People who work from side-by-side utility vehicles through the winter get stuck on tyres in deep snow, mud and bog. They need rubber track units that bolt on in place of the wheels and come off again in spring. This brief covers the front left unit.

It fits the vehicle as it stands. The hub has four M12 studs on a 156 mm circle, with the axle nut standing 25 mm proud inside a 42 mm circle. To keep the unit from turning over with the hub, the suspension arm offers one upright M10 hole in a 10 mm bracket. The bracket's underside sits 136 mm below the hub's centre, and the hole 116 mm inboard of the hub's face.

The unit must follow rough ground and drain itself. Owners set belt tension and nose angle on the vehicle with ordinary spanners.

| Need | Target or limit |
|---|---|
| Volume | 3,000 a year |
| Load at the hub | 3,000 N; no yield at 4,500 N on level ground |
| Obstacle | all 3,000 N on the leading end, no lasting damage |
| Side force at the ground | 1,000 N, no lasting damage |
| Drive torque | 500 N·m peak |
| Ground pressure, sunk 100 mm | 15 kPa at most |
| Travel per hub turn | 1.1 to 1.5 m |
| Length, height | 1,250 mm, 720 mm at most |
| Reach from the hub's face | 200 mm outboard, 170 mm inboard at most |
| Mass | 75 kg at most |
| Nose | rises 6° or more over bumps; set level by 5° each way |
| Temperature | −40 to +40 °C |
| Service interval | 100 hours |
| Factory cost | 600 euros at most |

## Design

**Spreading 3,000 N on snow**

The pressure limit sets the footprint. 3,000 N at the hub and the unit's own 64 kg make 3,630 N, which needs 0.24 m² at 15 kPa. I put a pair of large idlers at each end, 795 mm apart, with their undersides about 100 and 125 mm above firm ground, so the belt rolls up onto things. Sunk 100 mm, the belt then bears over 0.90 m. At 286 mm wide that gives 3,630 / (0.286 × 0.90) = 14.1 kPa. Should the unit grow to the 75 kg allowed, it would be 14.5 kPa.

The frame can be two rails outside the wheels or one spine between them. The idlers' outer faces stand 125 mm from the belt's middle, which is 36 mm outboard of the hub's face. A 50 mm rail with 5 mm of air beyond them would reach about 216 mm, past the 200 allowed. So I choose a spine, with every wheel overhung from it. The belt's edge is then the outermost thing, at 179 mm.

The drive sprocket sits on top, on the hub's axis, which makes the belt a triangle. The belt has 39 pairs of lugs at 66.1 mm. The hub gets four arms, one outside each stud, and I want the same teeth behind each arm, so the tooth count is a multiple of four. Sixteen teeth give 1.06 m a turn and 24 give 1.59 m, both outside the range. Twenty give 1.32 m.

Ten wheels carry the belt: four idlers of 241 mm and six road wheels of 132 mm. With all the road wheels on fixed axles, one axle would take the whole corner on every bump. I fix only the front pair. The other four ride on two plates that tip about one shaft below the hub, and the shaft lies in urethane cones.

**The frame, and what tries to rear it**

The spine is a 50.8 × 3 mm steel tube, bent up at both ends. Two legs rise from it to a bearing housing. They have to pass the sprocket, so they step 72 mm outboard. With 4,500 N on the rocker shaft, the spine spans 590 mm between the legs' feet and the load stands 172 mm from the rear one. The moment is 4,500 × 172 × 417 / 590 = 547 N·m. The whole tube has 5,086 mm³, so it sees 108 MPa against 355 for S355. The rocker sleeve sits 13 mm above the tube's axis, and its 40 mm hole cuts the tube's top away. There the welded sleeve has to carry the pull, and I estimate up to 170 MPa round it, still to be tested. Cast side frames would need large tools; stock tube and laser-cut sheet suit 3,000 a year and spare that cost.

The peak torque pulls the belt with 500 / 0.2115 = 2,360 N. That thrust acts at the ground, 413 mm below the hub, so 976 − 500 = 476 N·m tries to lift the nose. A rigid link to the suspension arm would hold it, but would pass on every bump. I use a rod that slides through an eye on the front leg's arm, with a spring on one side and a rubber damper on the other. The rod's line passes 153 mm below the hub. The spring has 73 N/mm and 20 mm of stroke, which is 7.5° of nose lift. At full stroke it holds 2,190 N, or 335 N·m, so a full pull rests on a stop sleeve inside the spring.

The obstacle case is much harder. With 3,000 N on the front idlers, 515 mm ahead of the hub, the rod carries 3,000 × 515 / 153 = 10.1 kN, and about 3 % more when the idlers are set right out for a stretched belt. At the front leg's skin the arm sees 10.1 kN × 190 mm = 1,920 N·m. In a 3 mm wall that is 377 MPa, past yield before the bracing web helps. A 4.76 mm wall brings it to 264 MPa, so the arm and the front leg get that wall.

**The hub**

The hub is forged in C45 with its spindle in one piece. Three 6007 bearings carry it, the outer one 62 mm from the innermost, in a bath of oil behind a lip seal. A side force of 1,000 N loads the outer bearing with (1,000 × 413 + 3,000 × 24) / 62 = 7.8 kN, or nearly 9 kN when the middle bearing takes its share, against its static 10.2 kN. The belt's tension, not set yet, comes on top. On the obstacle the rod pulls 176 mm inboard of the innermost bearing, and the outer one sees at least 10.1 × 176 / 62 = 29 kN. The next size on the same bore, a 6207 at 15.3 kN, would not carry that either. The two inner ones share 10.1 + 29 = 39 kN, also too much. The spindle reaches about 420 MPa at its surface, so it needs induction hardening there, which the model doesn't name yet. The hub still needs stronger bearings, set further apart on a thicker spindle and worked out for the obstacle and for the side force on the inboard wheels, with the belt tensioned; housing, mass and cost grow with them.

**Belt, sprocket and wheels**

The belt is natural rubber round one band of polyester cords, with a glass-fibre rod behind each pair of lugs to keep it flat across. The sprocket's rim and a guide under the spine run between the two rows of lugs. The wheels run outside them.

Sprocket and guide could be UHMW polyethylene, which wears best. It does not flow in ordinary injection moulding, so it would mean pressing or machining. The cost limit decides for moulded HDPE. A knurled steel sleeve in each sprocket ear takes the bolt's clamping off the plastic. The guide shrinks in frost. Its farthest screws are about 310 mm from its middle screw, which makes 2.8 mm over 60 K, and their slots allow 3.5 mm. The three screws under the level spine have round holes. Over their 210 mm the guide shrinks by 1.9 mm and finds 1 mm of play; the rest, under 0.5 %, it takes as stretch.

All ten wheels are glass-filled polyamide moulded round the same turned steel sleeve, with the same two bearings, seal and cap. That makes 30,000 sets a year of one design. The idlers get rubber tyres moulded over a keyed rim.

The housing is investment cast in weldable steel, because its shell has to take two legs at odd angles. Axles, spindles and the rocker shaft are turned from bar. Bearings, seals, bushes, rod end and fasteners are bought.

**Two adjustments**

The front idlers ride on a tube that telescopes in the spine. A nut on a threaded rod pushes it out, and a second nut locks it. It moves 20 mm out for stretch and 30 mm in for fitting the belt. The belt's two runs lie at 58° and 5° to the slide, so 20 mm takes up about 30 mm of belt, or 1.2 %. The nose angle is set by turning the rod on its rod end, 17 mm each way, with at least 12 mm of thread engaged. The hexagon behind the damper is 48 mm across flats and would need a large adjustable spanner, so the 19 mm rod has two milled flats, 17 mm across. They lie beyond the end of the rod end's tapped hole, where the rod is solid.

**Putting it together**

Frame, slide, rockers and rods are welded and coated first. The guide goes under the frame, then bearings and seal go into the housing. The sprocket is bolted to the hub, and the hub is inserted, retained, capped and oiled. Slide, rockers and sprung rod follow, then all wheels but the front idlers. With the slide in, the belt is worked on from outboard; the front idlers go on last and the belt is tensioned.

**Check against the brief**

- 4,500 N on level ground: to be tested at the rocker sleeve's weld, where I estimate up to 170 MPa against 355. The plain spine sees 108 MPa, and the rocker shaft at most 2,250 × 72 / 1,534 = 106 MPa.
- All load on the leading end: missed. The plain tubes stay below yield, but I estimate local peaks of 380 to 690 MPa at the arm's root, the front leg's seat and the edge of the eye's hole. The hub bearings are far over their static rating, and the spindle's core is close to yield. Arm root, leg seat and eye must be reinforced until their peaks stay below yield, which in the cast seat may be less than the tube's 355 MPa, and the M10 bolt worked out for the rod's pull.
- Side force: not shown with the load on the belt's middle, nearly 9 of 10.2 kN at the outer hub bearing before the belt's tension; missed with all of it on the inboard wheels, where I estimate about 12 kN.
- Drive torque: not shown. I estimate 20 MPa in the sprocket against a yield of 25 at room temperature, so this is a peak and not a steady load. At +40 °C HDPE yields near 20, so the most loaded walls must be thickened, then tested.
- Ground pressure: met, 14.1 kPa as drawn and 14.5 at 75 kg. Travel: met, 1.32 m.
- Length: met, 1,102 mm with the tensioner right out. Height: met, 646 mm.
- Reach: met, 179 mm outboard and 149 mm inboard.
- Fit: met. Four 12.5 mm holes lie on the 156 mm circle, the axle nut's recess is 28 mm deep and at least 44 mm wide, and the rod end's spacer meets the bracket 136 mm below the hub and 116 mm inboard.
- Mass: met as drawn, about 64 kg. The stronger hub, the reinforcements, the sprocket's thicker walls and the belt's bars have 11 kg left between them; their mass is still to be worked out.
- Nose: met, 7.5° of lift and 6.4° of setting each way.
- Rough ground: the rockers tip 20° and 26° from level; to be tested under the belt.
- Spanner adjustment: met. The tension nuts take an 18 mm spanner, the rod's flats a 17 and its jam nut a 16.
- Draining: holes at both legs' feet and under the spine; to be tested in mud.
- Temperature: the guide's slots and its own stretch cover the shrinkage; rubber and seals are to be tested. The sprocket shrinks by 1 mm at its bolts, and the strain in its ears is to be worked out.
- Service interval: to be tested in grit. If the wheel seals' lands score, they need hardened sleeves.
- Cost: not costed; it needs quotes before release. Moulded HDPE, shared wheel parts, stock tube and standard bearings serve it.

Other weak spots come from my own choices and stay open. HDPE will wear faster than UHMW polyethylene. The belt is cured in its running outline, so it runs less evenly than one cured round. Its outer face is plain, so grip in mud and on ice needs early testing. On a slope the vehicle could slide, so the belt needs bars moulded across that face; the tests set their height, and they add mass. The wheel seals run on unhardened steel.

**Still open**

The model that follows has none of these changes yet.

- Hub bearings and spindle, the reinforcement of arm root, leg seat and eye, the rod's M10 bolt, the sprocket's walls, the belt's bars: no release without them.

design.py (build123d, millimetres) builds the pieces and their assembly, and ends with product, the parts list, where each made piece names the folder of its shop programs. Its other words: bodies: what moves as one, the first standing still; joins: how the copies of a body hold; joints: a tree, each at 0 in the pose drawn; after: joints that move first; holds_by: the pair that keeps a setting, or hand, or load; stops: copies that meet at the end of a range; couples: gears, screws, belts and cables; followers: pushed along until they touch; springs: their two ends; order: each copy with the way it comes from, and how far; show: about six seconds of the product at work; stands: false if it is held, hung or bolted down; mounted: what a wall, door or bench holds; comes_out: pulls right out; part_of: the larger machine; carries: the load of its use; yearly: how many are made in a year; spec: the ratings, loads, sizes and flows of such a product. Part 1 of 2:

FILE: design.py
"""Rubber track unit for a utility vehicle, front left. The tensioner leads at -x; outboard is -y."""
from math import acos, atan2, cos, degrees, radians, sin, sqrt, tan

from build123d import *


# Track
BELT_W = 286
BELT_T = 25
FRONT_BOW, REAR_BOW = 1100, 900  # radii of the runs under the guide
SINK = 0.5  # the wheels press this far into the rubber
CORD_AT, CORD_T, CARCASS_W = 4, 2, 270  # one band of cords carries the pull, over sprocket and wheels
CROSS_ROD_D, CROSS_ROD_AT = 8, 10  # a glass-fibre rod behind each pair of lugs stiffens the track across
MOULD_PIN_D, MOULD_PIN_AT = 6, 7  # in the mould, band and rods stand on pins, which leave holes in the inboard edge
LUGS, LUG_H = 39, 28  # the two inner ribs are rows of drive lugs
LUG_L, LUG_IN, LUG_OUT = (32, 14), (19, 25), (46.5, 41)  # length, inner and outer side, at root and top

# Wheels
ROAD_R, ROAD_W, ROAD_Y = 66, 50, 47
IDLER_R, TYRE_W, IDLER_Y = 120.5, 70, 55
RIM_R, KEY_R, WALL, DRAFT = 82, 100, 3.6, 0.6
ROAD_RIBS, SPOKES, BLOCKS, BLOCK_ARC = 16, 5, 10, 26
INNER_BEARING, OUTER_BEARING = (25, 47, 12, 32), (20, 42, 12, 27)  # 6005-2RS and 6004-2RS: bore, outside, width, inner ring
INNER_AT, OUTER_AT = 8, 24  # from the wheel's inner face
WHEEL_SEAL, SEAL_RAMP = (32, 47, 7), (29, 2.6)  # TC lip seal, and the spindle's lead-in for it to DIN 3760: small end, length
WHEEL_WASHER = (10.5, 25, 4)  # DIN 7349
PRESS, SLIP, LEAD_IN = 0.02, 0.04, (0.4, 1.1)  # bearings are tight in their bores, which have a chamfer, and free on the wheel spindles
WHEEL_SLEEVE, SLEEVE_GROOVE, WEB_BORE = (52, 47, 38), (45, 4), 38  # a steel sleeve is moulded into each wheel: large, small, length
SEATS = [((INNER_BEARING[1] - PRESS) / 2, 0, INNER_AT + INNER_BEARING[2]), ((OUTER_BEARING[1] - PRESS) / 2, WHEEL_SLEEVE[2], OUTER_AT)]  # radius, mouth, floor
AXLE_D, SPINDLE_L, SPINDLE_TAP, RUN_OUT = 33, 35.5, 27, 6  # stepped spindles with an M10 end bolt
CAP_D, CAP_SEAT, CAP_CROWN, CAP_WALL, CAP_DEPTH, HUB_CAP_D = 52, 46, 6, 2.5, 9, 74
PLUG_L, CAP_GROOVE = 6, (2, 2, 0.8)  # the hub cap's plug, and the groove for its bead: under the face, width, depth

# Sprocket and hub; heights count outboard from the track's middle
TEETH, TIP_R, TOOTH_W, TOOTH_H, SPROCKET_TURN = 20, 208, 23, 34, 11
RING_R, LIP_R, BAND_R, SPROCKET_WALL, SPROCKET_PARTING = 157, 180, 200, 4, 12
EAR = [(-15, 6.5), (-7, 15), (3, 18), (28, 38), (34.5, 48), (36, 60), (68, 60)]  # half outlines, from the bolt
EAR_POCKET, EAR_WEB = [(15.5, 3), (12, 9.5), (5.5, 13.8), (32, 35), (38, 46), (42, 55.5), (70, 55.5)], 5
RIM_H, EAR_RISE = 18, (126, 140)  # the ears' flanges rise to the rim's depth between these radii, and run on to its lip
FLANK, RIBBED_TEETH = 5, (-2, 0, 2)  # the wall of a tooth's flanks; behind each ear and to both sides of it, ribs cross the rim's hollow under these teeth
RIM_PAD = [(RING_R - 9, 17), (RING_R - 3, 31), (RING_R + 1, 12)]  # half outline of the pads between the ears
BOLT_R, EAR_H, SLEEVE, GRIP = 110, 8, (10.5, 20, 16), 0.1  # a knurled sleeve takes each bolt's 70 Nm off the plastic
STUD_R, STUD_D, NUT_SEAT = 78, 12.5, (28, 1)  # the vehicle's hub: four M12 studs on PCD 156; the flange nuts stand on spot faces
HUB_BACK, HUB_WEB, HUB_DISC_R, NOSE = -36, -23, 70, (56, 44, 28)  # with a recess for the axle's castle nut: mouth, floor, depth
HUB_BEARING, HUB_FILLET, HUB_SEAL = (35, 62, 14, 43), 1, (50, 62, 10)  # 6007, the largest fillet that it allows, and TC lip seal
HUB_BEARINGS_AT, CLIP, CLIP_AT, HUB_END = (17, 31, 79), (33, 41, 2.5), 93, 99
BARREL_D, BARREL_AT, FACE_AT, SHELL, RIB, SHOULDER_D, OIL_AT = 72, 3, 106, 4.5, 4, 56, 52
FACETS = {  # outlines of the housing's shell
    FACE_AT: [(-16, 39), (-52, 3), (-49, -17), (-43, -55), (-35, -72), (-11, -77), (10, -62), (47, -28), (45, -5), (38, 25), (20, 39)],
    FACE_AT - 10: [(-17, 42), (-60, 2), (-84, -36), (-66, -80), (-42, -81), (-9, -88), (23, -94), (63, -68), (54, -18), (41, 27), (21, 42)],
    FACE_AT - 42: [(-18, 45), (-73, -2), (-150, -54), (-120, -120), (-80, -114), (5, -136), (52, -163), (110, -119), (70, -42), (45, 30), (22, 45)],
}
FACETS[FACE_AT - 46] = FACETS[FACE_AT - 42]
MOUTHS, SEAT_SPANS = (18, 13), (156, 108)  # how far each leg lies under the shell; the width of its seat
STRUTS, STRUT_FILLETS = (6, 4), (3, 12)  # the ribs in line with the legs, and their fillets at the barrel and at the front seat
CROWN_AT, CROWN_SLOPE = 12, 8  # above this line the shell is solid; it falls to the front seat's upper end
RIB_PEAK = 14  # behind the shell, the front seat and its rib rise toward this height on the axis, and close the leg's end
BADGE = [(-33, -38), (-29, -67), (-13, -71), (8, -50)]

# Frame
TUBE_D, TUBE_WALL, TUBE_Z, BEND_R, LEG_BEND_R = 50.8, 3, 87, 150, 110  # 2 in tube
HEAVY_WALL = 4.76  # front leg and anchor arm hold the unit against its pitch stop
FRONT_SLOPE, FRONT_RISE, REAR_SLOPE, REAR_RISE = 31, 310, 35, 235  # from each bend to its idler
FRONT_BEND_X, REAR_BEND_X, MOUTH, TAIL = -249, 88, 55, 34
HUB_Z, LEG_Y, COPE_EAR = 413, -72, 12
FRONT_FOOT, FRONT_KNEE, FRONT_HEAD = 108, (-172, 318), (-43, 362.5)
REAR_FOOT, REAR_KNEE, REAR_HEAD = 138, (116, 228), (24, 347.5)
SHEET, PLATE, ROCKER_T = 2.66, 4.76, 7.94  # 12 gauge, 3/16 and 5/16 in
GUSSET_H, GUSSET_R, GUSSET_LAP = 28, 8, 7
FRONT_GUSSET, REAR_GUSSET = 110, 88  # how far up the leg
DRAIN_D, TUBE_DRAINS, LEG_DRAIN = 8, (-135, -45), 15  # water leaves by the legs' lowest points and through tube and guide
KEEL_SLOPE, KEEL_EDGE, KEEL = 14, 11.4, (86, 186)  # from the guide's corners
GUIDE_REACH, GUIDE_TIP = 216, (20, 7)  # past each keel the guide narrows and rises, and leads the lugs in
GUIDE_WEB, GUIDE_H, GUIDE_W, RAIL_W = 4, 14, (33, 31), 8  # its width at lip and foot; the rails are spent at 5
RAIL_CORE = (11.2, 2.4, 5, 196)  # the rails are cored from above: place, width, floor, reach
KEEL_SCREWS, TUBE_SCREWS, GUIDE_HOLE, GUIDE_SLOT = (120, 168), (-185, -85, 25), 7, 13  # M6; slots at the keels let the guide shrink in frost
RIVET_NUT, RIVET_SINK = (9, 10, 13), 0.5  # body, head, length as set; its head lies under the tube's curve
FIT = 0.2  # play of a piece that is welded into a cut hole
AXLE_HOLE, SLEEVE_HOLE, PEG_HOLE = (25.4 * k / 64 for k in (84, 101, 41))  # inch drills

# Rockers
PIVOT_X, ROAD_X, ROCKER_TILT, OUTER_SPAN, INNER_SPAN, ROCKER_W = -5, -237, 6, 72, 88, 48
SLEEVE_D, SLEEVE_L, CONE, CONE_FLANGE = 40, 60, (36, 31, 22), 5  # cone: large, small, length
SHAFT_D, STUB_D, BOSS_D, BOSS_END, NIPPLE_Y = 25, 24, 34, 74, 56
PIVOT_BUSH, BUSHES_Y = (22, 25, 15), (38, 59)  # wrapped bronze bushes, ISO 3547
JOURNAL_D, SHAFT_TAP, WELD_BEVEL, SHAFT_BEVEL, END_FLOAT = PIVOT_BUSH[0] - 0.06, 32, 3, 5, 0.2
NECK_D, NECK_L, NECK_GROOVE = 30, 7, (29, 2.5)  # the boss's seat for the dust cap
T_BUSH, SPIGOT = (10.3, 28, 3), (16, 5)  # bore, flange, flange thickness; its spigot stands in the shaft's end

# Tensioner, along the bottom tube from the front idlers
SLIDE_D, SLIDE_NOSE, SLIDE_L, TAKE_UP, LET_OFF = 44.45, 30, 180, 20, 30
SOCKET_D, SOCKET_L = 45.24, 160  # the bottom tube's mouth is sized for the slide after welding
BUSH_AT, BUSH, BUSH_L = 72, (8.5, 14, 42.6), 28  # the bushing's flat sides key the slide: bore, width, height
ROD_Y, SIDE_TUBE, SIDE_TUBE_END = 39, (13, 18), 135
PEG_AT, PEG_D, PEG_END, EYE, COTTER_Y, COTTER_D = 228, 16, 54, (16.5, 28, 12), 47, 3.2
ROD_WIRE, ROD_L, ROD_THREAD = 11, 130, 115  # M12, rolled

# Anti-rotation arm: a rod slides in the frame's eye, between a spring and a rubber damper
ARM_AT, ARM_DROOP, ARM_ROLL, ARM_D, ARM_L, EYE_AT = 243, 14, 4, 50.8, 165, 215  # behind leg and sprocket
CHANNEL, CHANNEL_R, EYE_D, WEB_LEGS, WEB_LIFT = (125, 245), 8, 26, (95, 75), 14
SPRING_D, SPRING_WIRE, SPRING_COILS, SPRING_L, SPRING_FREE = 37, 6.65, 9.75, 115, 125
STROKE, STOP_SLEEVE = 20, (12.7, 22.23)  # a sleeve inside the spring meets the seat well before the coils close
SEAT_D, SEAT_H, LINK_D, LINK_TAIL, LINK_TAP = 34, 4, 19.05, 86, (28, 50)  # M12 at the spring, M10 at the rod end
LINK_FLATS = (17, 62, 14)  # for a spanner, between the M10 hole's end and the flange: across, place, length
DAMPER, FLANGE_AF, FLANGE_T = (46, 32, 42), 48, 6.35
ROD_END_AT, ROD_END_SET, JAM_H = 45, 17, 5  # it screws 17 in or out, which sets the angle of attack by 6 degrees
SPACER, SPACER_NOSE, BALL_TILT = (10.3, 18, 10), 13, 13  # coned to the ball's face, so that the rod end tilts its full angle
ANCHOR_L, ANCHOR_THREAD, ANCHOR_NUT_H = 60, 26, 11.4  # the bolt's plain shank runs through bracket, spacer and ball; tightened to 70 Nm

HEX = {8: (13, 5.3), 10: (16, 6.4), 12: (18, 7.5)}  # across flats, head height
NUT_H, WASHER_T = 10.8, 1.6
BASE = (Align.CENTER, Align.CENTER, Align.MIN)
TOP = (Align.CENTER, Align.CENTER, Align.MAX)
FLIP = Rot(180, 0, 0)


def polar(r, angle):
    return Vector(r * cos(radians(angle)), r * sin(radians(angle)))


def face(points, plane=Plane.XY):
    """A polygon on a plane, facing along its normal."""
    flat = Face(Wire.make_polygon(points))
    return plane * (flat if flat.normal_at().Z > 0 else -flat)


def section(*points):
    """Half of a round piece's section, as (radius, height)."""
    return face(points, Plane.XZ)


def belt_run(a, ra, b, rb, bow):
    """Where the belt leaves wheel a and meets wheel b, as angles on each; a bow of 0 is a straight run."""
    span, heading = (b - a).length, degrees(atan2(b.Y - a.Y, b.X - a.X))
    if not bow:
        return (heading - degrees(acos((ra - rb) / span)),) * 2
    corner = lambda near, far: degrees(acos((near**2 + span**2 - far**2) / (2 * near * span)))
    return heading + corner(bow - ra, bow - rb) - 180, heading - corner(bow - rb, bow - ra)


# Layout in side view
SIDE = Plane.XZ
TUBE_R = TUBE_D / 2
FRONT_BEND, REAR_BEND, HUB = Vector(FRONT_BEND_X, TUBE_Z), Vector(REAR_BEND_X, TUBE_Z), Vector(0, HUB_Z)
FRONT_IDLER = FRONT_BEND + polar(FRONT_RISE, 180 - FRONT_SLOPE)
REAR_IDLER = REAR_BEND + polar(REAR_RISE, REAR_SLOPE)
PIVOT = Vector(PIVOT_X, BELT_T - SINK + ROAD_R + polar(INNER_SPAN, ROCKER_TILT).Y)
OUTER_WHEELS, INNER_WHEELS = ([PIVOT + polar(s, ROCKER_TILT) for s in (-span, span)] for span in (OUTER_SPAN, INNER_SPAN))
BOW_CENTRE = FRONT_IDLER - polar(FRONT_BOW - IDLER_R, belt_run(FRONT_IDLER, IDLER_R, INNER_WHEELS[0], ROAD_R, FRONT_BOW)[0])
ROAD_AXLE = Vector(ROAD_X, BOW_CENTRE.Y - sqrt((FRONT_BOW - ROAD_R) ** 2 - (ROAD_X - BOW_CENTRE.X) ** 2))
BELT_WHEELS = [(HUB, TIP_R, 0), (FRONT_IDLER, IDLER_R, FRONT_BOW), (INNER_WHEELS[0], ROAD_R, 0), (INNER_WHEELS[1], ROAD_R, REAR_BOW), (REAR_IDLER, IDLER_R, 0)]
TUBE_PATH = [p - FRONT_BEND for p in (FRONT_IDLER + polar(MOUTH, -FRONT_SLOPE), FRONT_BEND, REAR_BEND, REAR_IDLER + polar(TAIL, REAR_SLOPE))]
ROCKER_Y = SLEEVE_L / 2 + CONE_FLANGE
SHAFT_END = BOSS_END + END_FLOAT
SHAFT_L = ROCKER_Y + ROCKER_T + SHAFT_END
GUIDE_X = [x + way * BEND_R * (tan(radians(slope / 2)) - tan(radians(KEEL_SLOPE / 2)))  # the guide follows the tube into each bend
           for x, slope, way in ((FRONT_BEND_X, FRONT_SLOPE, 1), (REAR_BEND_X, REAR_SLOPE, -1))]
WEB_OUT = -ARM_D / 2 - PLATE  # the eye's back, along the anti-rotation rod
SPRING_TOP = -ARM_D / 2 + SEAT_H + SPRING_L
LINK_TOP = SPRING_TOP - SPRING_L + STROKE
LINK_L = LINK_TOP - WEB_OUT + DAMPER[2] + FLANGE_T + LINK_TAIL


def world(point, y=0):
    return Vector(point[0], y, point[1]) if isinstance(point, tuple) else Vector(point.X, y, point.Y)


def outboard(point, y=0, turn=0):
    return Pos(world(point, -y)) * Rot(90, 0, 0) * Rot(0, 0, turn)


def inboard(point, y=0, turn=0):
    return Pos(world(point, y)) * Rot(-90, 0, 0) * Rot(0, 0, -turn)


def leg_layout(idler, at, uphill, knee, head):
    """A leg's plane (at its foot, z up the bottom tube) and its centre line."""
    along = world(polar(1, uphill))
    points = [world(idler) - along * at, world(knee, LEG_Y), world(head, LEG_Y)]
    shin = points[1] - points[0]
    return Plane(points[0], x_dir=shin - along * along.dot(shin), z_dir=along), points


FRONT_LEG = leg_layout(FRONT_IDLER, FRONT_FOOT, 180 - FRONT_SLOPE, FRONT_KNEE, FRONT_HEAD)
REAR_LEG = leg_layout(REAR_IDLER, REAR_FOOT, REAR_SLOPE, REAR_KNEE, REAR_HEAD)
SHIN = (FRONT_LEG[1][1] - FRONT_LEG[1][0]).normalized()
SLIDE = Plane(world(FRONT_IDLER), x_dir=(0, 1, 0), z_dir=world(polar(1, -FRONT_SLOPE)))
ARM = Plane(Pos(FRONT_LEG[1][0] + SHIN * ARM_AT) * Rot(-ARM_DROOP, 0, 0) * Rot(0, -90 - ARM_ROLL, 0) * Rot(0, 0, 90))
ARM_WEB = Plane(ARM.origin, x_dir=ARM.x_dir, z_dir=SHIN.cross(ARM.x_dir))
KEELS = [Plane(world((x, TUBE_Z)), x_dir=world(polar(1, angle)), z_dir=world(polar(1, angle + turn)))
         for x, angle, turn in zip(GUIDE_X, (180 - KEEL_SLOPE, KEEL_SLOPE), (-90, 90))]
GUIDE_SCREWS = [*(keel * Pos(at, 0, -TUBE_R) for keel in KEELS for at in KEEL_SCREWS), *(Pos(x, 0, TUBE_Z - TUBE_R) for x in TUBE_SCREWS)]


# Track and sprocket
BELT_RUNS = [belt_run(a, ra, b, rb, bow) for (a, ra, bow), (b, rb, _) in zip(BELT_WHEELS, BELT_WHEELS[1:] + BELT_WHEELS[:1])]


def belt_line(depth):
    """The line round the track at that depth under its inner face, starting where it meets the sprocket."""
    runs, out = BELT_RUNS, depth - SINK
    with BuildLine() as line:
        for k, (centre, r, bow) in enumerate(BELT_WHEELS):
            wrap = CenterArc(centre - HUB, r + out, runs[k - 1][1], (runs[k][0] - runs[k - 1][1]) % 360)
            after, r_after, _ = BELT_WHEELS[(k + 1) % len(runs)]
            end = after - HUB + polar(r_after + out, runs[k][1])
            RadiusArc(wrap @ 1, end, -bow - out) if bow else Line(wrap @ 1, end)
    return line.wire()


def belt_layer(depth, thick, width):
    with BuildPart() as layer:
        extrude(Face(belt_line(depth + thick), [belt_line(depth)]), width / 2, both=True)
    return layer.part


def lug_places():
    """On the inner face, y inward. The lugs are evenly spaced along the cords, which keep their length round the wheels."""
    path = belt_line(CORD_AT)
    first = (TIP_R + CORD_AT) * radians(SPROCKET_TURN + 4.5 * 360 / TEETH - BELT_RUNS[-1][1] % 360) / path.length
    return [Plane(path @ s, x_dir=path % s, z_dir=(0, 0, 1)) * Pos(0, CORD_AT) for s in ((first + k / LUGS) % 1 for k in range(LUGS))]


def make_cord_band():
    return belt_layer(CORD_AT - CORD_T / 2, CORD_T, CARCASS_W)


def make_cross_rod():
    with BuildPart() as rod, Locations((0, -CROSS_ROD_AT)):
        Cylinder(CROSS_ROD_D / 2, CARCASS_W)
    return rod.part


def track_outside():
    with BuildPart() as lugs:
        extrude(face([(-LUG_L[0] / 2, -2), (LUG_L[0] / 2, -2), (LUG_L[1] / 2, LUG_H), (-LUG_L[1] / 2, LUG_H)]), LUG_OUT[0])
        extrude(face([(-2, LUG_IN[0]), (-2, LUG_OUT[0]), (LUG_H, LUG_OUT[1]), (LUG_H, LUG_IN[1])], Plane.YZ), LUG_L[0], both=True, mode=Mode.INTERSECT)
        mirror(about=Plane.XY)
    with BuildPart() as track:
        add(belt_layer(0, BELT_T, BELT_W))
        add([place * lugs.part for place in lug_places()])
        with Locations([place * Pos(0, -MOULD_PIN_AT, -CARCASS_W / 2) for place in lug_places()]):
            Cylinder(MOULD_PIN_D / 2, BELT_W - CARCASS_W, align=TOP, mode=Mode.SUBTRACT)
    return track.part


def carcass():
    rod = make_cross_rod()
    return [make_cord_band(), *(place * rod for place in lug_places())]


def make_track():
    with BuildPart() as track:
        add(track_outside())
        add(carcass(), mode=Mode.SUBTRACT)
    return track.part

def make_sprocket():
    wall, lean, cover = SPROCKET_WALL, 0.4, SPROCKET_PARTING
    with BuildPart() as tooth:
        with BuildSketch(Plane.XY.offset(cover)) as root, Locations(((LIP_R - 2 + TIP_R) / 2, 0)):
            RectangleRounded(TIP_R - LIP_R + 2, TOOTH_W, 2)
        extrude(amount=TOOTH_H - cover, taper=DRAFT)
        extrude(root.sketch, -TOOTH_H - cover, taper=DRAFT)
        revolve([section((LIP_R - 3, s * 20), (LIP_R + 14, s * (TOOTH_H + 1)), (LIP_R - 3, s * (TOOTH_H + 1))) for s in (1, -1)], Axis.Z, mode=Mode.SUBTRACT)
    with BuildPart() as hollow:
        with BuildSketch(Plane.XY.offset(wall / 2)), Locations(((LIP_R + TIP_R - wall) / 2, 0)):
            RectangleRounded(TIP_R - wall - LIP_R - 0.5, TOOTH_W - 2 * FLANK, 1.5)
        extrude(amount=TOOTH_H, taper=-DRAFT)
        mirror(about=Plane.XY)
    both = lambda half, at=0: [*((at + x, -y) for x, y in half), *((at + x, y) for x, y in half[::-1])]
    with BuildPart() as pocket:
        extrude(face(both(EAR_POCKET, BOLT_R)), RIM_H)
        draft(pocket.faces().filter_by(Axis.Z, reverse=True), Plane.XY, -DRAFT)
        Cylinder(RING_R + 2, EAR_WEB, mode=Mode.SUBTRACT)
    with BuildPart() as ear:
        with BuildSketch() as plan:
            add(face(both(EAR, BOLT_R)))
            fillet(plan.vertices(), 8)
        extrude(amount=RIM_H)
        draft(ear.faces().filter_by(Axis.Z, reverse=True), Plane.XY, DRAFT)
        add(pocket.part, mode=Mode.SUBTRACT)
        Cylinder(LIP_R - 2, 2 * TOOTH_H, mode=Mode.INTERSECT)
        extrude(section((0, EAR_H), (EAR_RISE[0], EAR_H), (EAR_RISE[1], RIM_H), (0, RIM_H)), BOLT_R, both=True, mode=Mode.SUBTRACT)
        extrude(Rot(0, 0, 45) * face(both(RIM_PAD)), EAR_WEB / 2, taper=2)
        mirror(about=Plane.XY)
        add([Rot(0, 0, k * 360 / TEETH) * FLIP * rib([(RING_R + 2, -6), (LIP_R - 2, -15), (LIP_R - 2, RIM_H), (RING_R + 2, RIM_H)], wall) for k in RIBBED_TEETH])
        with Locations((BOLT_R, 0)):
            Hole((SLEEVE[1] - GRIP) / 2)
    with BuildPart() as sprocket:
        # the rim is cored from the inboard side
        revolve(section((RING_R + lean, -RIM_H), (RING_R, 0), (RING_R + lean, 7), (LIP_R - wall, 18), (LIP_R - wall + lean, 22), (LIP_R - lean, 22), (LIP_R, cover + wall),
                        (BAND_R - 3, cover + 3.2), (BAND_R, cover), (BAND_R - lean, -16), (BAND_R - wall + lean, -16), (BAND_R - wall, cover - 2), (BAND_R - wall - 2, cover),
                        (LIP_R, cover), (LIP_R - lean, -22), (LIP_R - wall + lean, -22), (LIP_R - wall, 12), (RING_R + wall + lean, 3), (RING_R + wall, -RIM_H)), Axis.Z)
        with PolarLocations(0, TEETH):
            add(tooth.part)
            add(hollow.part, mode=Mode.SUBTRACT)
        with PolarLocations(0, 4):
            add(ear.part)
    return sprocket.part

def hub_arms(back, pad):
    """The hub's forged star, from its back to the pads under the sprocket's ears."""
    star = [Vector(p).rotate(Axis.Z, 90 * k) for k in range(4) for p in ((STUD_R, -19), (BOLT_R + 14, -15), (BOLT_R + 14, 15), (STUD_R, 19), polar(57, 45))]
    with BuildPart() as arms:
        with BuildSketch(Plane.XY.offset(back)) as plan:
            add(face(star))
            fillet(plan.vertices(), 8)
        extrude(amount=pad - back, taper=6)
        revolve(section((0, HUB_WEB), (STUD_R + NUT_SEAT[0] / 2 + 1, HUB_WEB), (BOLT_R - 10, 0), (0, 0)), Axis.Z, mode=Mode.SUBTRACT)
        revolve(section((0, back), (HUB_DISC_R, back), (HUB_DISC_R - 1, HUB_WEB - 4), (54, HUB_WEB - 4), (46, HUB_WEB + 1), (31, 0), (0, 0)), Axis.Z)
        with Locations((0, 0, back)):
            Cone(NOSE[0] / 2, NOSE[1] / 2, NOSE[2], align=BASE, mode=Mode.SUBTRACT)
    return arms.part


HUB_JOURNAL, CLIP_GROOVE = HUB_BEARING[0] + 0.01, 2.65  # ground to k6


def hub_spindle(stock=0):
    """From the tip to the seal's land, with grinding stock on journal and land."""
    journal, land, shoulder = HUB_JOURNAL / 2, HUB_SEAL[0] / 2, HUB_BEARINGS_AT[0]
    return [(journal - 1, HUB_END), (journal + stock, HUB_END - 1 - stock), (journal + stock, shoulder), (land - 4, shoulder),
            (land - 4, shoulder - 1), (land - 2, shoulder - 1), (land + stock, shoulder - 5 - 2 * stock), (land + stock, 0)]


def make_hub():
    with BuildPart() as hub:
        add(hub_arms(HUB_BACK, -EAR_H))
        revolve(section((0, 0), (0, HUB_END), *hub_spindle()), Axis.Z)
        fillet(hub.edges().filter_by_position(Axis.Z, HUB_BEARINGS_AT[0] - 0.1, HUB_BEARINGS_AT[0] + 0.1).sort_by(SortBy.RADIUS)[0], HUB_FILLET)
        add(Pos(0, 0, CLIP_AT) * make_ring(CLIP[0], CLIP[1], CLIP_GROOVE), mode=Mode.SUBTRACT)
        with Locations((0, 0, HUB_WEB)), PolarLocations(STUD_R, 4):
            CounterBoreHole(STUD_D / 2, NUT_SEAT[0] / 2, NUT_SEAT[1])
        with PolarLocations(BOLT_R, 4):
            Hole(10 / 2)
    return hub.part


LEG_ENDS = [[SIDE.to_local_coords(p) - HUB for p in points[1:]] for _, points in (FRONT_LEG, REAR_LEG)]  # knee and head, seen from the hub


def housing_outside():
    with BuildPart() as body:
        loft([face(points, Plane.XY.offset(h)) for h, points in FACETS.items()], ruled=True)
    return body.part


def housing_casting(stock=0):
    """A faceted shell, open at the back, round a barrel; the legs lie in its two arms."""
    rim, root = min(FACETS), Vector(0, (STRUTS[0] - BARREL_D) / 2)
    with BuildSketch() as ribs:  # a seat across each leg's end, and a rib in line with the leg to the barrel's underside
        for (knee, head), span, strut in zip(LEG_ENDS, SEAT_SPANS, STRUTS):
            way = (knee - head).normalized()
            seat = Vector(head.X, head.Y) - way * RIB / 2
            with Locations(Plane(seat, x_dir=way, z_dir=(0, 0, 1))):
                Rectangle(RIB, span)
            with Locations(Plane((seat + root) / 2, x_dir=seat - root, z_dir=(0, 0, 1))):
                Rectangle((seat - root).length, strut)
        Circle(BARREL_D / 2)
        fillet(ribs.vertices().sort_by_distance(root)[:3], STRUT_FILLETS[0])
        fillet(ribs.vertices().sort_by_distance(LEG_ENDS[0][1])[:2], STRUT_FILLETS[1])
    with BuildPart() as hollow:
        loft([Face(face(points, Plane.XY.offset(h - SHELL)).outer_wire().offset_2d(-SHELL, Kind.INTERSECTION)) for h, points in FACETS.items()], ruled=True)
        split(bisect_by=Plane((0, CROWN_AT, 0), z_dir=polar(1, CROWN_SLOPE - 90)))
        extrude(ribs.sketch, FACE_AT, mode=Mode.SUBTRACT)
    with BuildPart() as back:
        loft([face([*FACETS[rim][:6], FACETS[rim][-1]], Plane.XY.offset(rim)), Vertex(0, 0, RIB_PEAK)], ruled=True)
        extrude(ribs.sketch, FACE_AT, mode=Mode.INTERSECT)
    with BuildPart() as casting:
        add(housing_outside())
        add(hollow.part, mode=Mode.SUBTRACT)
        add(back.part)
        for (knee, head), mouth in zip(LEG_ENDS, MOUTHS):
            with BuildSketch(Plane(head, x_dir=(0, 0, -1), z_dir=knee - head)), Locations((TUBE_R, 0)):
                SlotCenterToCenter(TUBE_D, TUBE_D + FIT)
            extrude(amount=(knee - head).length, mode=Mode.SUBTRACT)
            with BuildSketch(Plane(head, x_dir=knee - head, z_dir=(0, 0, 1))), Locations((mouth + 58, 0)):
                Ellipse(58, TUBE_R - 0.2)
            extrude(amount=FACE_AT, mode=Mode.SUBTRACT)
        with Locations((0, 0, BARREL_AT)):
            Cylinder(BARREL_D / 2, FACE_AT - BARREL_AT - 2, align=BASE)
        with Locations((0, OIL_PAD - 3, BARREL_AT)):
            Box(14, 6, rim, align=BASE)
        extrude(face(BADGE, Plane.XY.offset(FACE_AT)), -1.5, mode=Mode.SUBTRACT)
        Hole(SHOULDER_D / 2 - stock)
        for low, high in HOUSING_SEATS:
            with Locations((0, 0, low + stock * (low > BARREL_AT))):
                Cylinder(HOUSING_BORE / 2 - stock, high - low - stock, align=BASE, mode=Mode.SUBTRACT)
    return casting.part


HOUSING_SEATS = ((BARREL_AT, HUB_BEARINGS_AT[1] + HUB_BEARING[2]), (HUB_BEARINGS_AT[2], FACE_AT))
HOUSING_BORE = HUB_BEARING[1] - PRESS
OIL_PAD = BARREL_D / 2 + 3


def make_housing():
    with BuildPart() as housing:
        add(housing_casting())
        with Locations(Plane((0, OIL_PAD, OIL_AT), z_dir=(0, 1, 0))):
            Hole(6 / 2, 12)
        under, width, depth = CAP_GROOVE
        with Locations((0, 0, FACE_AT - under)):
            Cylinder(HOUSING_BORE / 2 + depth, width, align=TOP, mode=Mode.SUBTRACT)
        with Locations(Pos(0, 0, BARREL_AT), Pos(0, 0, FACE_AT) * FLIP):
            Cone(HOUSING_BORE / 2 + LEAD_IN[0], HOUSING_BORE / 2, LEAD_IN[1], align=BASE, mode=Mode.SUBTRACT)
    return housing.part


def make_hub_cap():
    """The plug is tight in the bore, and its bead is squeezed by a quarter in the groove."""
    r, plug, (under, width, depth) = HUB_CAP_D / 2, HOUSING_BORE / 2 + 0.2, CAP_GROOVE
    bead = HOUSING_BORE / 2 + depth / 0.75
    with BuildPart() as cap:
        revolve(section((0, -PLUG_L), (plug - 1, -PLUG_L), (plug, -under - width), (bead, -under - 0.8), (bead, -under - 0.2), (plug, -under), (plug, 0),
                        (r, 0), (r, 5.5), (r - 6, 5.5), (r - 7, 3), (0, 3)), Axis.Z)
        with Locations((0, 0, 4)), PolarLocations(r - 7, 8, 22.5):
            Box(8, 12, 3, align=BASE, mode=Mode.SUBTRACT)
    return cap.part


def make_wheel_cap():
    r = CAP_SEAT / 2
    lips = [p for h in (2 - CAP_DEPTH, 1 - CAP_DEPTH / 2) for p in ((r - 0.1, h - 1), (r + 0.3, h), (r + 0.3, h + 0.6), (r - 0.1, h + 1.2))]
    edge = [(r - CAP_WALL - 0.2, 0), (r - CAP_WALL, -CAP_DEPTH), (r - 0.6, -CAP_DEPTH), *lips, (r - 0.1, 0), (CAP_D / 2, 0), (CAP_D / 2 - 0.05, 2)]
    with BuildPart() as cap:
        with BuildSketch(Plane.XZ):
            with BuildLine():
                Polyline(*edge)
                TangentArc((0, CAP_CROWN), edge[-1], tangent=(1, 0))
                Line((0, CAP_CROWN), (0, CAP_CROWN - CAP_WALL))
                TangentArc((0, CAP_CROWN - CAP_WALL), edge[0], tangent=(1, 0))
            make_face()
        revolve(axis=Axis.Z)
    return cap.part


# Wheels
LARGE_R, SMALL_R = WHEEL_SLEEVE[0] / 2, WHEEL_SLEEVE[1] / 2
SLEEVE_SKIN = [(LARGE_R, 0), (LARGE_R, OUTER_AT), (SLEEVE_GROOVE[0] / 2, OUTER_AT), (SLEEVE_GROOVE[0] / 2, OUTER_AT + SLEEVE_GROOVE[1]),
               (SMALL_R, OUTER_AT + SLEEVE_GROOVE[1]), (SMALL_R, WHEEL_SLEEVE[2])]


def seat(r, mouth, floor):
    """A bearing's bore, from its lead-in to its shoulder."""
    return [(r + LEAD_IN[0], mouth), (r, mouth + (LEAD_IN[1] if floor > mouth else -LEAD_IN[1])), (r, floor), (WEB_BORE / 2, floor)]


def make_wheel_sleeve():
    with BuildPart() as sleeve:
        revolve(section(*SLEEVE_SKIN, *seat(*SEATS[1]), *seat(*SEATS[0])[::-1]), Axis.Z)
    return sleeve.part


def wheel_hub(widest):
    """The hub of road wheels and idlers, round the steel sleeve and on to the cap's seat; widest is where its outside parts."""
    return section(*SLEEVE_SKIN, (CAP_SEAT / 2 - 0.1, WHEEL_SLEEVE[2]), (CAP_SEAT / 2 + 0.05, ROAD_W), (SMALL_R + 2.8, ROAD_W),
                   (SMALL_R + 3.1, OUTER_AT + 4), (LARGE_R + 3, OUTER_AT + 1), (LARGE_R + 3.3, widest), (LARGE_R + 3, 0))


def rib(points, thick, across=0):
    """A radial rib of that side outline (radius, height), drafted upward from its lowest point."""
    low, high = min(h for _, h in points), max(h for _, h in points)
    top = thick / 2 - (high - low) * tan(radians(DRAFT))
    with BuildPart() as blade:
        extrude(Pos(0, across) * section(*points), thick, both=True)
        extrude(face([(across - thick / 2, low), (across + thick / 2, low), (across + top, high), (across - top, high)], Plane.YZ), TIP_R, mode=Mode.INTERSECT)
    return blade.part


RIB_ROOT = [(SMALL_R + 1.5, OUTER_AT + 4), (LARGE_R + 1.5, OUTER_AT)]


def make_road_wheel():
    r, w, hub = ROAD_R, ROAD_W, LARGE_R + 0.5
    outline = [(hub - 1.5, w - 3), *RIB_ROOT, (hub + 1, 3), (r - 6, 3), (r - 2.5, 9), (r - 2.5, w - 1.5)]
    single, double = rib(outline, 3.2), [rib(outline, 3.2, s * 3.8) for s in (1, -1)]
    with BuildPart() as wheel:
        revolve(section((hub, 0), (33, 0), (35, 2), (44, 2), (46, 0), (r - 7, 0), (r - 2, 3), (r - 0.3, 9), (r, w / 2), (r - 0.3, w - 6), (r - 1.5, w), (r - 3.7, w),
                        (r - 4.2, 9), (r - 5, 5.5), (r - 8, WALL), (47, WALL), (45, WALL + 2), (34, WALL + 2), (32, WALL), (hub, WALL)), Axis.Z)
        revolve(wheel_hub(2), Axis.Z)
        add([Rot(0, 0, 360 * k / ROAD_RIBS) * blade for k in range(ROAD_RIBS) for blade in ([single] if k % 4 else double)])
    return wheel.part


def idler_rim():
    """The rim, with the keyed flange that the tyre is moulded round."""
    mid = TYRE_W / 2
    half = [(RIM_R - WALL + 0.5, mid - 3), (RIM_R - 0.5, mid - 3), (RIM_R, WALL / 2), (KEY_R - WALL, WALL / 2), (KEY_R - WALL + 0.4, 20), (KEY_R - 0.4, 20)]
    return section((RIM_R - WALL, mid), *((r, mid + h) for r, h in half), (KEY_R, mid), *((r, mid - h) for r, h in half[::-1]))


DISH = [(LARGE_R + 1.5, 13), (RIM_R - 2, TYRE_W / 2)]  # the idler's web, from hub to rim


def make_idler():
    (hub, low), (rim, mid) = DISH
    inner = rim - 30, mid - 30 * (mid - low) / (rim - hub)
    spoke = [rib([*DISH, (rim, TYRE_W - 4), (rim - 9, TYRE_W - 5), (hub - 2.5, ROAD_W - 1), *RIB_ROOT], 4, s * 4.5) for s in (1, -1)]
    stub = rib([inner, DISH[1], (rim, TYRE_W - 5), (rim - 7, TYRE_W - 7), (rim - 16, mid + 14), (inner[0] + 2, mid + 6)], 3.6)
    back = FLIP * rib([(r, -h) for r, h in (*DISH, (rim, 5), (hub, 2))], 3.4)
    pitch = 360 / SPOKES
    with BuildPart() as idler:
        revolve(idler_rim(), Axis.Z)
        revolve(wheel_hub(low), Axis.Z)
        revolve(section(*((r, h + WALL / 2) for r, h in DISH), *((r, h - WALL / 2) for r, h in DISH[::-1])), Axis.Z)
        with PolarLocations(0, SPOKES):
            add([*spoke, *(Rot(0, 0, pitch / 2 + a) * stub for a in (-13, 0, 13)), *(Rot(0, 0, a * pitch / 4) * back for a in (1, -1))])
    return idler.part


def make_tyre():
    mid = TYRE_W / 2
    with BuildSketch(Plane.XZ) as carcass:
        with BuildLine():
            wall = ThreePointArc((RIM_R - 0.5, 3), (RIM_R + 14, 0), (IDLER_R - 8, 4))
            shoulder = TangentArc(wall @ 1, (IDLER_R - 2.5, 12), tangent=wall % 1)
            Polyline(shoulder @ 1, (IDLER_R - 2.5, mid), (RIM_R, mid), (RIM_R, mid - WALL / 2), wall @ 0)
        make_face()
    with BuildPart() as block:
        revolve(section((IDLER_R - 13, 1), (IDLER_R - 4, 2.5), (IDLER_R - 1, 5), (IDLER_R, 10), (IDLER_R, mid), (IDLER_R - 13, mid)), Axis.Z, BLOCK_ARC)
        with Locations(Rot(0, 0, BLOCK_ARC / 2) * Pos(IDLER_R, 0, 0)):
            Box(4, 4, TYRE_W, mode=Mode.SUBTRACT)
    with BuildPart() as tyre:
        revolve(carcass.sketch, Axis.Z)
        with PolarLocations(0, BLOCKS):
            add(block.part)
        mirror(about=Plane.XY.offset(mid))
        revolve(idler_rim(), Axis.Z, mode=Mode.SUBTRACT)
    return tyre.part


def spindle_steps(at):
    """A wheel spindle from its tip to the seal's land, for a wheel whose inner face stands at that height."""
    small, large, land, end = (OUTER_BEARING[0] - SLIP) / 2, (INNER_BEARING[0] - SLIP) / 2, WHEEL_SEAL[0] / 2, at + SPINDLE_L
    return [(small - 0.5, end), (small, end - 0.5), (small, at + OUTER_AT), (large - 0.5, at + OUTER_AT), (large, at + OUTER_AT - 0.5),
            (large, at + INNER_AT), (SEAL_RAMP[0] / 2, at + INNER_AT), (land, at + INNER_AT - SEAL_RAMP[1]), (land, at - 1), (AXLE_D / 2, at - 1.5)]


def tapped(d, depth, end, way=1):
    """A blind thread in the end of a shaft, with its drilled run-out."""
    core, drilled = {10: 8.5, 12: 10.2}[d] / 2, depth + RUN_OUT
    return section(*((r, end - way * h) for r, h in ((0, 0), (d / 2, 0), (d / 2, depth), (core, depth), (core, drilled), (0, drilled + 0.6 * core))))


def make_axle(wheel_y):
    with BuildPart() as axle:
        revolve(section((0, 0), (0, wheel_y + SPINDLE_L), *spindle_steps(wheel_y), (AXLE_D / 2, 0)), Axis.Z)
        revolve(tapped(10, SPINDLE_TAP, wheel_y + SPINDLE_L), Axis.Z, mode=Mode.SUBTRACT)
        mirror(about=Plane.XY)
    return axle.part


def make_road_axle():
    return make_axle(ROAD_Y)


def make_idler_axle():
    return make_axle(IDLER_Y)


# Rockers
STUB = [(STUB_D / 2 - WELD_BEVEL, 0), (STUB_D / 2, WELD_BEVEL), (STUB_D / 2, ROCKER_T)]
BOSS_L = BOSS_END - ROCKER_Y


def make_rocker_spindle():
    at = ROAD_Y - ROCKER_Y
    with BuildPart() as spindle:
        revolve(section((0, 0), (0, at + SPINDLE_L), *spindle_steps(at), (AXLE_D / 2, ROCKER_T), *STUB[::-1]), Axis.Z)
        revolve(tapped(10, SPINDLE_TAP, at + SPINDLE_L), Axis.Z, mode=Mode.SUBTRACT)
    return spindle.part


def make_rocker_plate(span, pivot_d):
    with BuildPart() as plate:
        with BuildSketch():
            SlotCenterToCenter(2 * span, ROCKER_W)
            Circle((pivot_d + FIT) / 2, mode=Mode.SUBTRACT)
            with GridLocations(2 * span, 0, 2, 1):
                Circle((STUB_D + FIT) / 2, mode=Mode.SUBTRACT)
        extrude(amount=ROCKER_T)
    return plate.part


def make_outer_rocker():
    return make_rocker_plate(OUTER_SPAN, SHAFT_D)


def make_inner_rocker():
    return make_rocker_plate(INNER_SPAN, BOSS_D)


def shaft_journal(stock=0):
    """From the shaft's tip to the long taper behind the journal."""
    r, root = JOURNAL_D / 2 + stock, SHAFT_L - SHAFT_END + BUSHES_Y[0]
    return [(r - 0.5, SHAFT_L), (r, SHAFT_L - 1), (r, root), (SHAFT_D / 2, root - 4)]


def make_rocker_shaft():
    with BuildPart() as shaft:
        revolve(section((0, 0), (0, SHAFT_L), *shaft_journal(), (SHAFT_D / 2, SHAFT_BEVEL), (SHAFT_D / 2 - SHAFT_BEVEL, 0)), Axis.Z)
        revolve(tapped(10, SHAFT_TAP, SHAFT_L), Axis.Z, mode=Mode.SUBTRACT)
        with Locations((0, 0, SHAFT_L)):
            Hole(SPIGOT[0] / 2, SPIGOT[1] + 0.5)
    return shaft.part


def make_rocker_boss():
    with BuildPart() as boss:
        add(make_ring(PIVOT_BUSH[1], BOSS_D, BOSS_L))
        with Locations((0, 0, BOSS_L - NECK_L)):
            add([make_ring(NECK_D, BOSS_D, NECK_L), make_ring(NECK_GROOVE[0], BOSS_D, NECK_GROOVE[1])], mode=Mode.SUBTRACT)
        with Locations(Plane((0, -BOSS_D / 2, NIPPLE_Y - ROCKER_Y), z_dir=(0, -1, 0))):
            Hole(6 / 2, 10)
    return boss.part


def make_rocker_sleeve():
    with BuildPart() as sleeve:
        revolve(section((CONE[1] / 2, 0), (SLEEVE_D / 2, 0), (SLEEVE_D / 2, SLEEVE_L / 2), (CONE[0] / 2, SLEEVE_L / 2), (CONE[1] / 2, SLEEVE_L / 2 - CONE[2])), Axis.Z)
        mirror(about=Plane.XY)
    return sleeve.part


def make_cone():
    """Tight in the sleeve; seated and greased, its bore keeps 0.2 of play on the shaft."""
    r, flange = SHAFT_D / 2 + 0.2, CONE_FLANGE - 0.1
    with BuildPart() as cone:
        revolve(section((r, 0), (r + 0.2, -CONE[2]), ((CONE[1] + GRIP) / 2, -CONE[2]), ((CONE[0] + GRIP) / 2, 0), (SLEEVE_D / 2, 0), (SLEEVE_D / 2 - 0.05, flange), (r + 0.1, flange)), Axis.Z)
    return cone.part


def make_t_bushing():
    with BuildPart() as bush:
        Cylinder((SPIGOT[0] - 0.1) / 2, SPIGOT[1], align=TOP)
        Cylinder(T_BUSH[1] / 2, T_BUSH[2], align=BASE)
        Hole(T_BUSH[0] / 2)
    return bush.part

def make_dust_cap():
    r, R, bead = NECK_D / 2 - 0.15, BOSS_D / 2, NECK_GROOVE[0] / 2
    with BuildPart() as cap:
        revolve(section((r, 0), (R, 0), (R - 0.3, 19), (r, 21), (0, 21), (0, 19), (r - 1, 19), (r - 0.2, 18), (r, NECK_GROOVE[1] - 0.2), (bead, 1.6), (bead, 1)), Axis.Z)
    return cap.part


# Frame
def bent_tube(points, radius, wall):
    with BuildPart() as tube:
        with BuildLine() as path:
            FilletPolyline(*points, radius=radius)
        with BuildSketch(Plane(points[0], z_dir=points[1] - points[0])):
            Circle(TUBE_R)
            Circle(TUBE_R - wall, mode=Mode.SUBTRACT)
        sweep(path=path.line)
    return tube.part


CROSS_HOLES = [(ROAD_AXLE - FRONT_BEND, AXLE_HOLE), (PIVOT - FRONT_BEND, SLEEVE_HOLE), (REAR_IDLER - FRONT_BEND, AXLE_HOLE)]
BUSH_PLACE, PEG_PLACE = (FRONT_IDLER - FRONT_BEND + polar(at, -FRONT_SLOPE) for at in (BUSH_AT, PEG_AT))

def make_bottom_tube():
    with BuildPart() as tube:
        add(bent_tube(TUBE_PATH, BEND_R, TUBE_WALL))
        for at, d in CROSS_HOLES:
            with Locations(at):
                Hole(d / 2, TUBE_D)
        with Locations(Plane(BUSH_PLACE, z_dir=polar(1, 90 - FRONT_SLOPE))):
            Hole(BUSH[0] / 2, TUBE_D)
        with Locations(Plane(TUBE_PATH[0], z_dir=TUBE_PATH[0])):
            Hole(SOCKET_D / 2, SOCKET_L)
        with Locations(PEG_PLACE - Vector(0, 0, TUBE_R)):
            Hole(PEG_HOLE / 2, 10)
        with Locations([Plane((x - FRONT_BEND_X, -TUBE_R, 0), z_dir=(0, -1, 0)) for x in TUBE_SCREWS]):
            CounterSinkHole(RIVET_NUT[0] / 2, RIVET_NUT[1] / 2 + RIVET_SINK, 8, 90)
        with Locations([Plane((x - FRONT_BEND_X, -TUBE_R, 0), z_dir=(0, -1, 0)) for x in TUBE_DRAINS]):
            Hole(DRAIN_D / 2, 8)
    return tube.part


def leg_line(leg):
    """The centre line in the leg's own plane; it starts short of the foot, which blunts the cope's ears."""
    plane, points = leg
    _, knee, head = (plane.to_local_coords(p) for p in points)
    return [knee.normalized() * COPE_EAR, knee, head]


def leg_drain(leg):
    """On the leg's skin, z outward, just above the lowest point of its cope."""
    plane, shin = leg[0], leg_line(leg)[0].normalized()
    side = Vector(0, 0, -1) + shin * shin.Z
    outs = [side.normalized().rotate(Axis((0, 0, 0), shin), turn) for turn in range(-60, 61, 10)]
    cope = lambda out: out * TUBE_R + shin * TUBE_R * (sqrt(1 - out.Y**2) - out.X) / shin.X
    out = min(outs, key=lambda out: plane.from_local_coords(cope(out)).Z)
    return Plane(cope(out) + shin * LEG_DRAIN, z_dir=out)


def make_leg(leg, wall):
    with BuildPart() as tube:
        add(bent_tube(leg_line(leg), LEG_BEND_R, wall))
        Hole(TUBE_R, 2 * TUBE_D)
        with Locations(leg_drain(leg)):
            Hole(DRAIN_D / 2, 8)
    return tube.part


def make_front_leg():
    return make_leg(FRONT_LEG, HEAVY_WALL)


def make_rear_leg():
    return make_leg(REAR_LEG, TUBE_WALL)


def channel(half, height, radius, thick, start, end):
    """A folded channel along x, open upward, with its floor's inside on z = 0."""
    with BuildPart() as fold:
        with BuildSketch(Plane.YZ.offset(start)):
            for grow, mode in ((thick, Mode.ADD), (0, Mode.SUBTRACT)):
                with Locations((0, height)):
                    RectangleRounded(2 * (half + grow), 2 * (height + grow), radius + grow, mode=mode)
            split(bisect_by=Plane.XZ.offset(-height), keep=Keep.TOP)
        extrude(amount=end - start)
    return fold.part


def gusset_foot(leg):
    """Where a gusset's end meets the bottom tube, along the leg: the middle and the sides of its floor, and the root and the edge of its cheeks."""
    shin = leg_line(leg)[0].normalized()
    along = lambda rise, height: (rise - (TUBE_R - height) * -shin.Z) / shin.X
    return along(TUBE_R + FIT, 0), along(sqrt(TUBE_R**2 - (TUBE_R - GUSSET_R) ** 2) + FIT, 0), along(GUSSET_LAP, GUSSET_R), along(GUSSET_LAP, GUSSET_H)


def make_gusset(leg, end):
    """The floor is notched to the bottom tube, and the cheeks run on down its sides."""
    middle, side, root, edge = gusset_foot(leg)
    with BuildPart() as gusset:
        add(channel(TUBE_R, GUSSET_H, GUSSET_R, SHEET, min(root, edge), end))
        extrude(section((side, -SHEET), (side, GUSSET_R), (root, GUSSET_R), (edge, GUSSET_H), (end, GUSSET_H), (end, -SHEET)), TUBE_D, both=True, mode=Mode.INTERSECT)
        with BuildSketch():
            with BuildLine():
                notch = ThreePointArc((side, GUSSET_R - TUBE_R), (middle, 0), (side, TUBE_R - GUSSET_R))
                Line(notch @ 1, notch @ 0)
            make_face()
        extrude(amount=SHEET, both=True, mode=Mode.SUBTRACT)
    return gusset.part


def make_front_gusset():
    return make_gusset(FRONT_LEG, FRONT_GUSSET)


def make_rear_gusset():
    return make_gusset(REAR_LEG, REAR_GUSSET)


def keel_edge(keel, bend, slope):
    """The two ends of a keel's upper edges, which touch the bottom tube, as (along, height)."""
    start, lean = keel.to_local_coords(world(bend)), radians(slope - KEEL_SLOPE)
    return [(x, start.Z + (x - start.X) * tan(lean) - KEEL_EDGE / cos(lean)) for x in KEEL]


KEEL_EDGES = [keel_edge(KEELS[0], FRONT_BEND, FRONT_SLOPE), keel_edge(KEELS[1], REAR_BEND, REAR_SLOPE)]


def make_keel(edge):
    (x0, h0), (x1, h1) = edge
    with BuildPart() as keel:
        with BuildSketch(Plane.YZ.offset(x0)), Locations((0, h1)):
            SlotCenterToCenter(2 * h1, TUBE_D, rotation=90)
            SlotCenterToCenter(2 * h1, TUBE_D - 2 * SHEET, rotation=90, mode=Mode.SUBTRACT)
        extrude(amount=x1 - x0)
        split(bisect_by=Plane((x0, 0, h0), z_dir=(h0 - h1, 0, x1 - x0)), keep=Keep.BOTTOM)
        with Locations([Pos(at, 0, -TUBE_R) * FLIP for at in KEEL_SCREWS]):
            CounterSinkHole(RIVET_NUT[0] / 2, RIVET_NUT[1] / 2 + RIVET_SINK, 8, 90)
    return keel.part


def make_front_keel():
    return make_keel(KEEL_EDGES[0])


def make_rear_keel():
    return make_keel(KEEL_EDGES[1])


def along_guide(profile, past=0):
    """A section (across, height from the tube's axis) swept under keels and bottom tube."""
    ends = [keel.from_local_coords((GUIDE_REACH + past, 0, 0)) for keel in KEELS]
    with BuildPart() as strip:
        with BuildLine() as path:
            FilletPolyline(ends[0], KEELS[0].origin, KEELS[1].origin, ends[1], radius=BEND_R)
        sweep(Plane(ends[0], x_dir=(0, 1, 0), z_dir=-KEELS[0].x_dir) * profile, path.line)
    return Pos(0, 0, -TUBE_Z) * strip.part


GUIDE_LIP = -sqrt(TUBE_R**2 - (GUIDE_W[0] / 2 - 1.5) ** 2)


def make_guide():
    (lip, w), web, foot = (width / 2 for width in GUIDE_W), -TUBE_R - GUIDE_WEB, -TUBE_R - GUIDE_H
    half = [(lip, GUIDE_LIP), (w, foot), (w - RAIL_W, foot), (w - RAIL_W - 0.5, web)]
    with BuildSketch() as profile:
        add(face([*half, *((-y, h) for y, h in half[::-1])]))
        Circle(TUBE_R, mode=Mode.SUBTRACT)
    keels = [Plane(Pos(0, 0, -TUBE_Z) * keel.location) for keel in KEELS]
    under = lambda keel, x: keel.from_local_coords((x, 0, -TUBE_R - GUIDE_WEB / 2))

    def plan(*outline):
        """Above the guide and facing down, from each end's outline as (along the keel, half width)."""
        side = [(under(keel, x).X, y) for keel, way in zip(keels, (-1, 1)) for x, y in outline[::way]]
        return -face([*((x, -y) for x, y in side), *side[::-1]], Plane.XY.offset(under(keels[0], GUIDE_REACH).Z + 10))

    at, width, floor, reach = RAIL_CORE
    slit = [(-width / 2, GUIDE_LIP), (0.3 - width / 2, foot + floor), (width / 2 - 0.3, foot + floor), (width / 2, GUIDE_LIP)]
    with BuildPart() as cores:
        add([along_guide(Pos(y, 0) * face(slit)) for y in (at, -at)])
        extrude(plan((reach, lip)), 2 * TUBE_D, taper=DRAFT, mode=Mode.INTERSECT)
    ramp = section((KEEL[1] - 3, foot - 1), (GUIDE_REACH + 10, foot + GUIDE_TIP[1] + 2), (GUIDE_REACH + 10, foot - 1))
    with BuildPart() as guide:
        add(along_guide(profile.face(), 10))
        add(cores.part, mode=Mode.SUBTRACT)
        extrude(plan((KEEL[1] - 10, lip + 2), (GUIDE_REACH, GUIDE_TIP[0] / 2)), 2 * TUBE_D, taper=DRAFT, mode=Mode.INTERSECT)
        extrude([keel * ramp for keel in keels], GUIDE_W[0], both=True, mode=Mode.SUBTRACT)
        with BuildSketch():
            with Locations([(under(keel, at).X, 0) for keel in keels for at in KEEL_SCREWS]):
                SlotOverall(GUIDE_SLOT, GUIDE_HOLE)
            for places, d in ((TUBE_SCREWS, GUIDE_HOLE), (TUBE_DRAINS, DRAIN_D)):
                with Locations([(x, 0) for x in places]):
                    Circle(d / 2)
        extrude(amount=TUBE_D, both=True, mode=Mode.SUBTRACT)
    return guide.part


# Tensioner
def make_ring(bore, outside, length):
    with BuildPart() as ring:
        Cylinder(outside / 2, length, align=BASE)
        Hole(bore / 2)
    return ring.part


SLOT_W, SLOT_L, SLOT_AT = BUSH[1] + FIT, BUSH_L + TAKE_UP + LET_OFF, BUSH_AT + (TAKE_UP - LET_OFF) / 2


def make_slide():
    with BuildPart() as slide:
        add(Pos(0, 0, -SLIDE_NOSE) * make_ring(SLIDE_D - 2 * TUBE_WALL, SLIDE_D, SLIDE_NOSE + SLIDE_L))
        with Locations(Plane.YZ):
            Hole(AXLE_HOLE / 2)
        with BuildSketch(Plane.XZ), Locations((0, SLOT_AT)):
            SlotOverall(SLOT_L, SLOT_W, rotation=90)
        extrude(amount=SLIDE_D, both=True, mode=Mode.SUBTRACT)
    return slide.part


SIDE_TUBE_EAR = 14


def make_side_tube():
    """Coped to the idler axle, which lies along x."""
    with BuildPart() as tube:
        add(Pos(0, 0, SIDE_TUBE_EAR) * make_ring(*SIDE_TUBE, SIDE_TUBE_END - SIDE_TUBE_EAR))
        with Locations(Plane.YZ):
            Hole(AXLE_D / 2)
    return tube.part


PEG_ROOT, PEG_COLLAR = TUBE_R - 2.5, (22, ROD_Y - EYE[2] / 2 - FIT)


def make_tension_peg():
    with BuildPart() as peg:
        r, collar = PEG_D / 2, PEG_COLLAR[0] / 2
        revolve(section((0, PEG_ROOT), (r, PEG_ROOT), (r, TUBE_R), (collar, TUBE_R), (collar, PEG_COLLAR[1]), (r, PEG_COLLAR[1]), (r, PEG_END - 1), (r - 1, PEG_END), (0, PEG_END)), Axis.Z)
        with Locations(Plane.YZ.shift_origin((0, 0, COTTER_Y))):
            Hole(COTTER_D / 2)
    return peg.part


def make_tension_rod():
    with BuildPart() as rod:
        Cylinder(ROD_WIRE / 2, ROD_L, align=TOP)
        with Locations((0, 0, -ROD_L)):
            Cylinder(12 / 2, ROD_THREAD, align=BASE)
    return rod.part


# Anti-rotation arm
ARM_TUBE = Plane(ARM.origin, x_dir=ARM.z_dir, z_dir=ARM.x_dir)
ARM_COPE = ARM_TUBE.to_local_coords(ARM.origin + SHIN)  # the front leg's axis, as the arm sees it
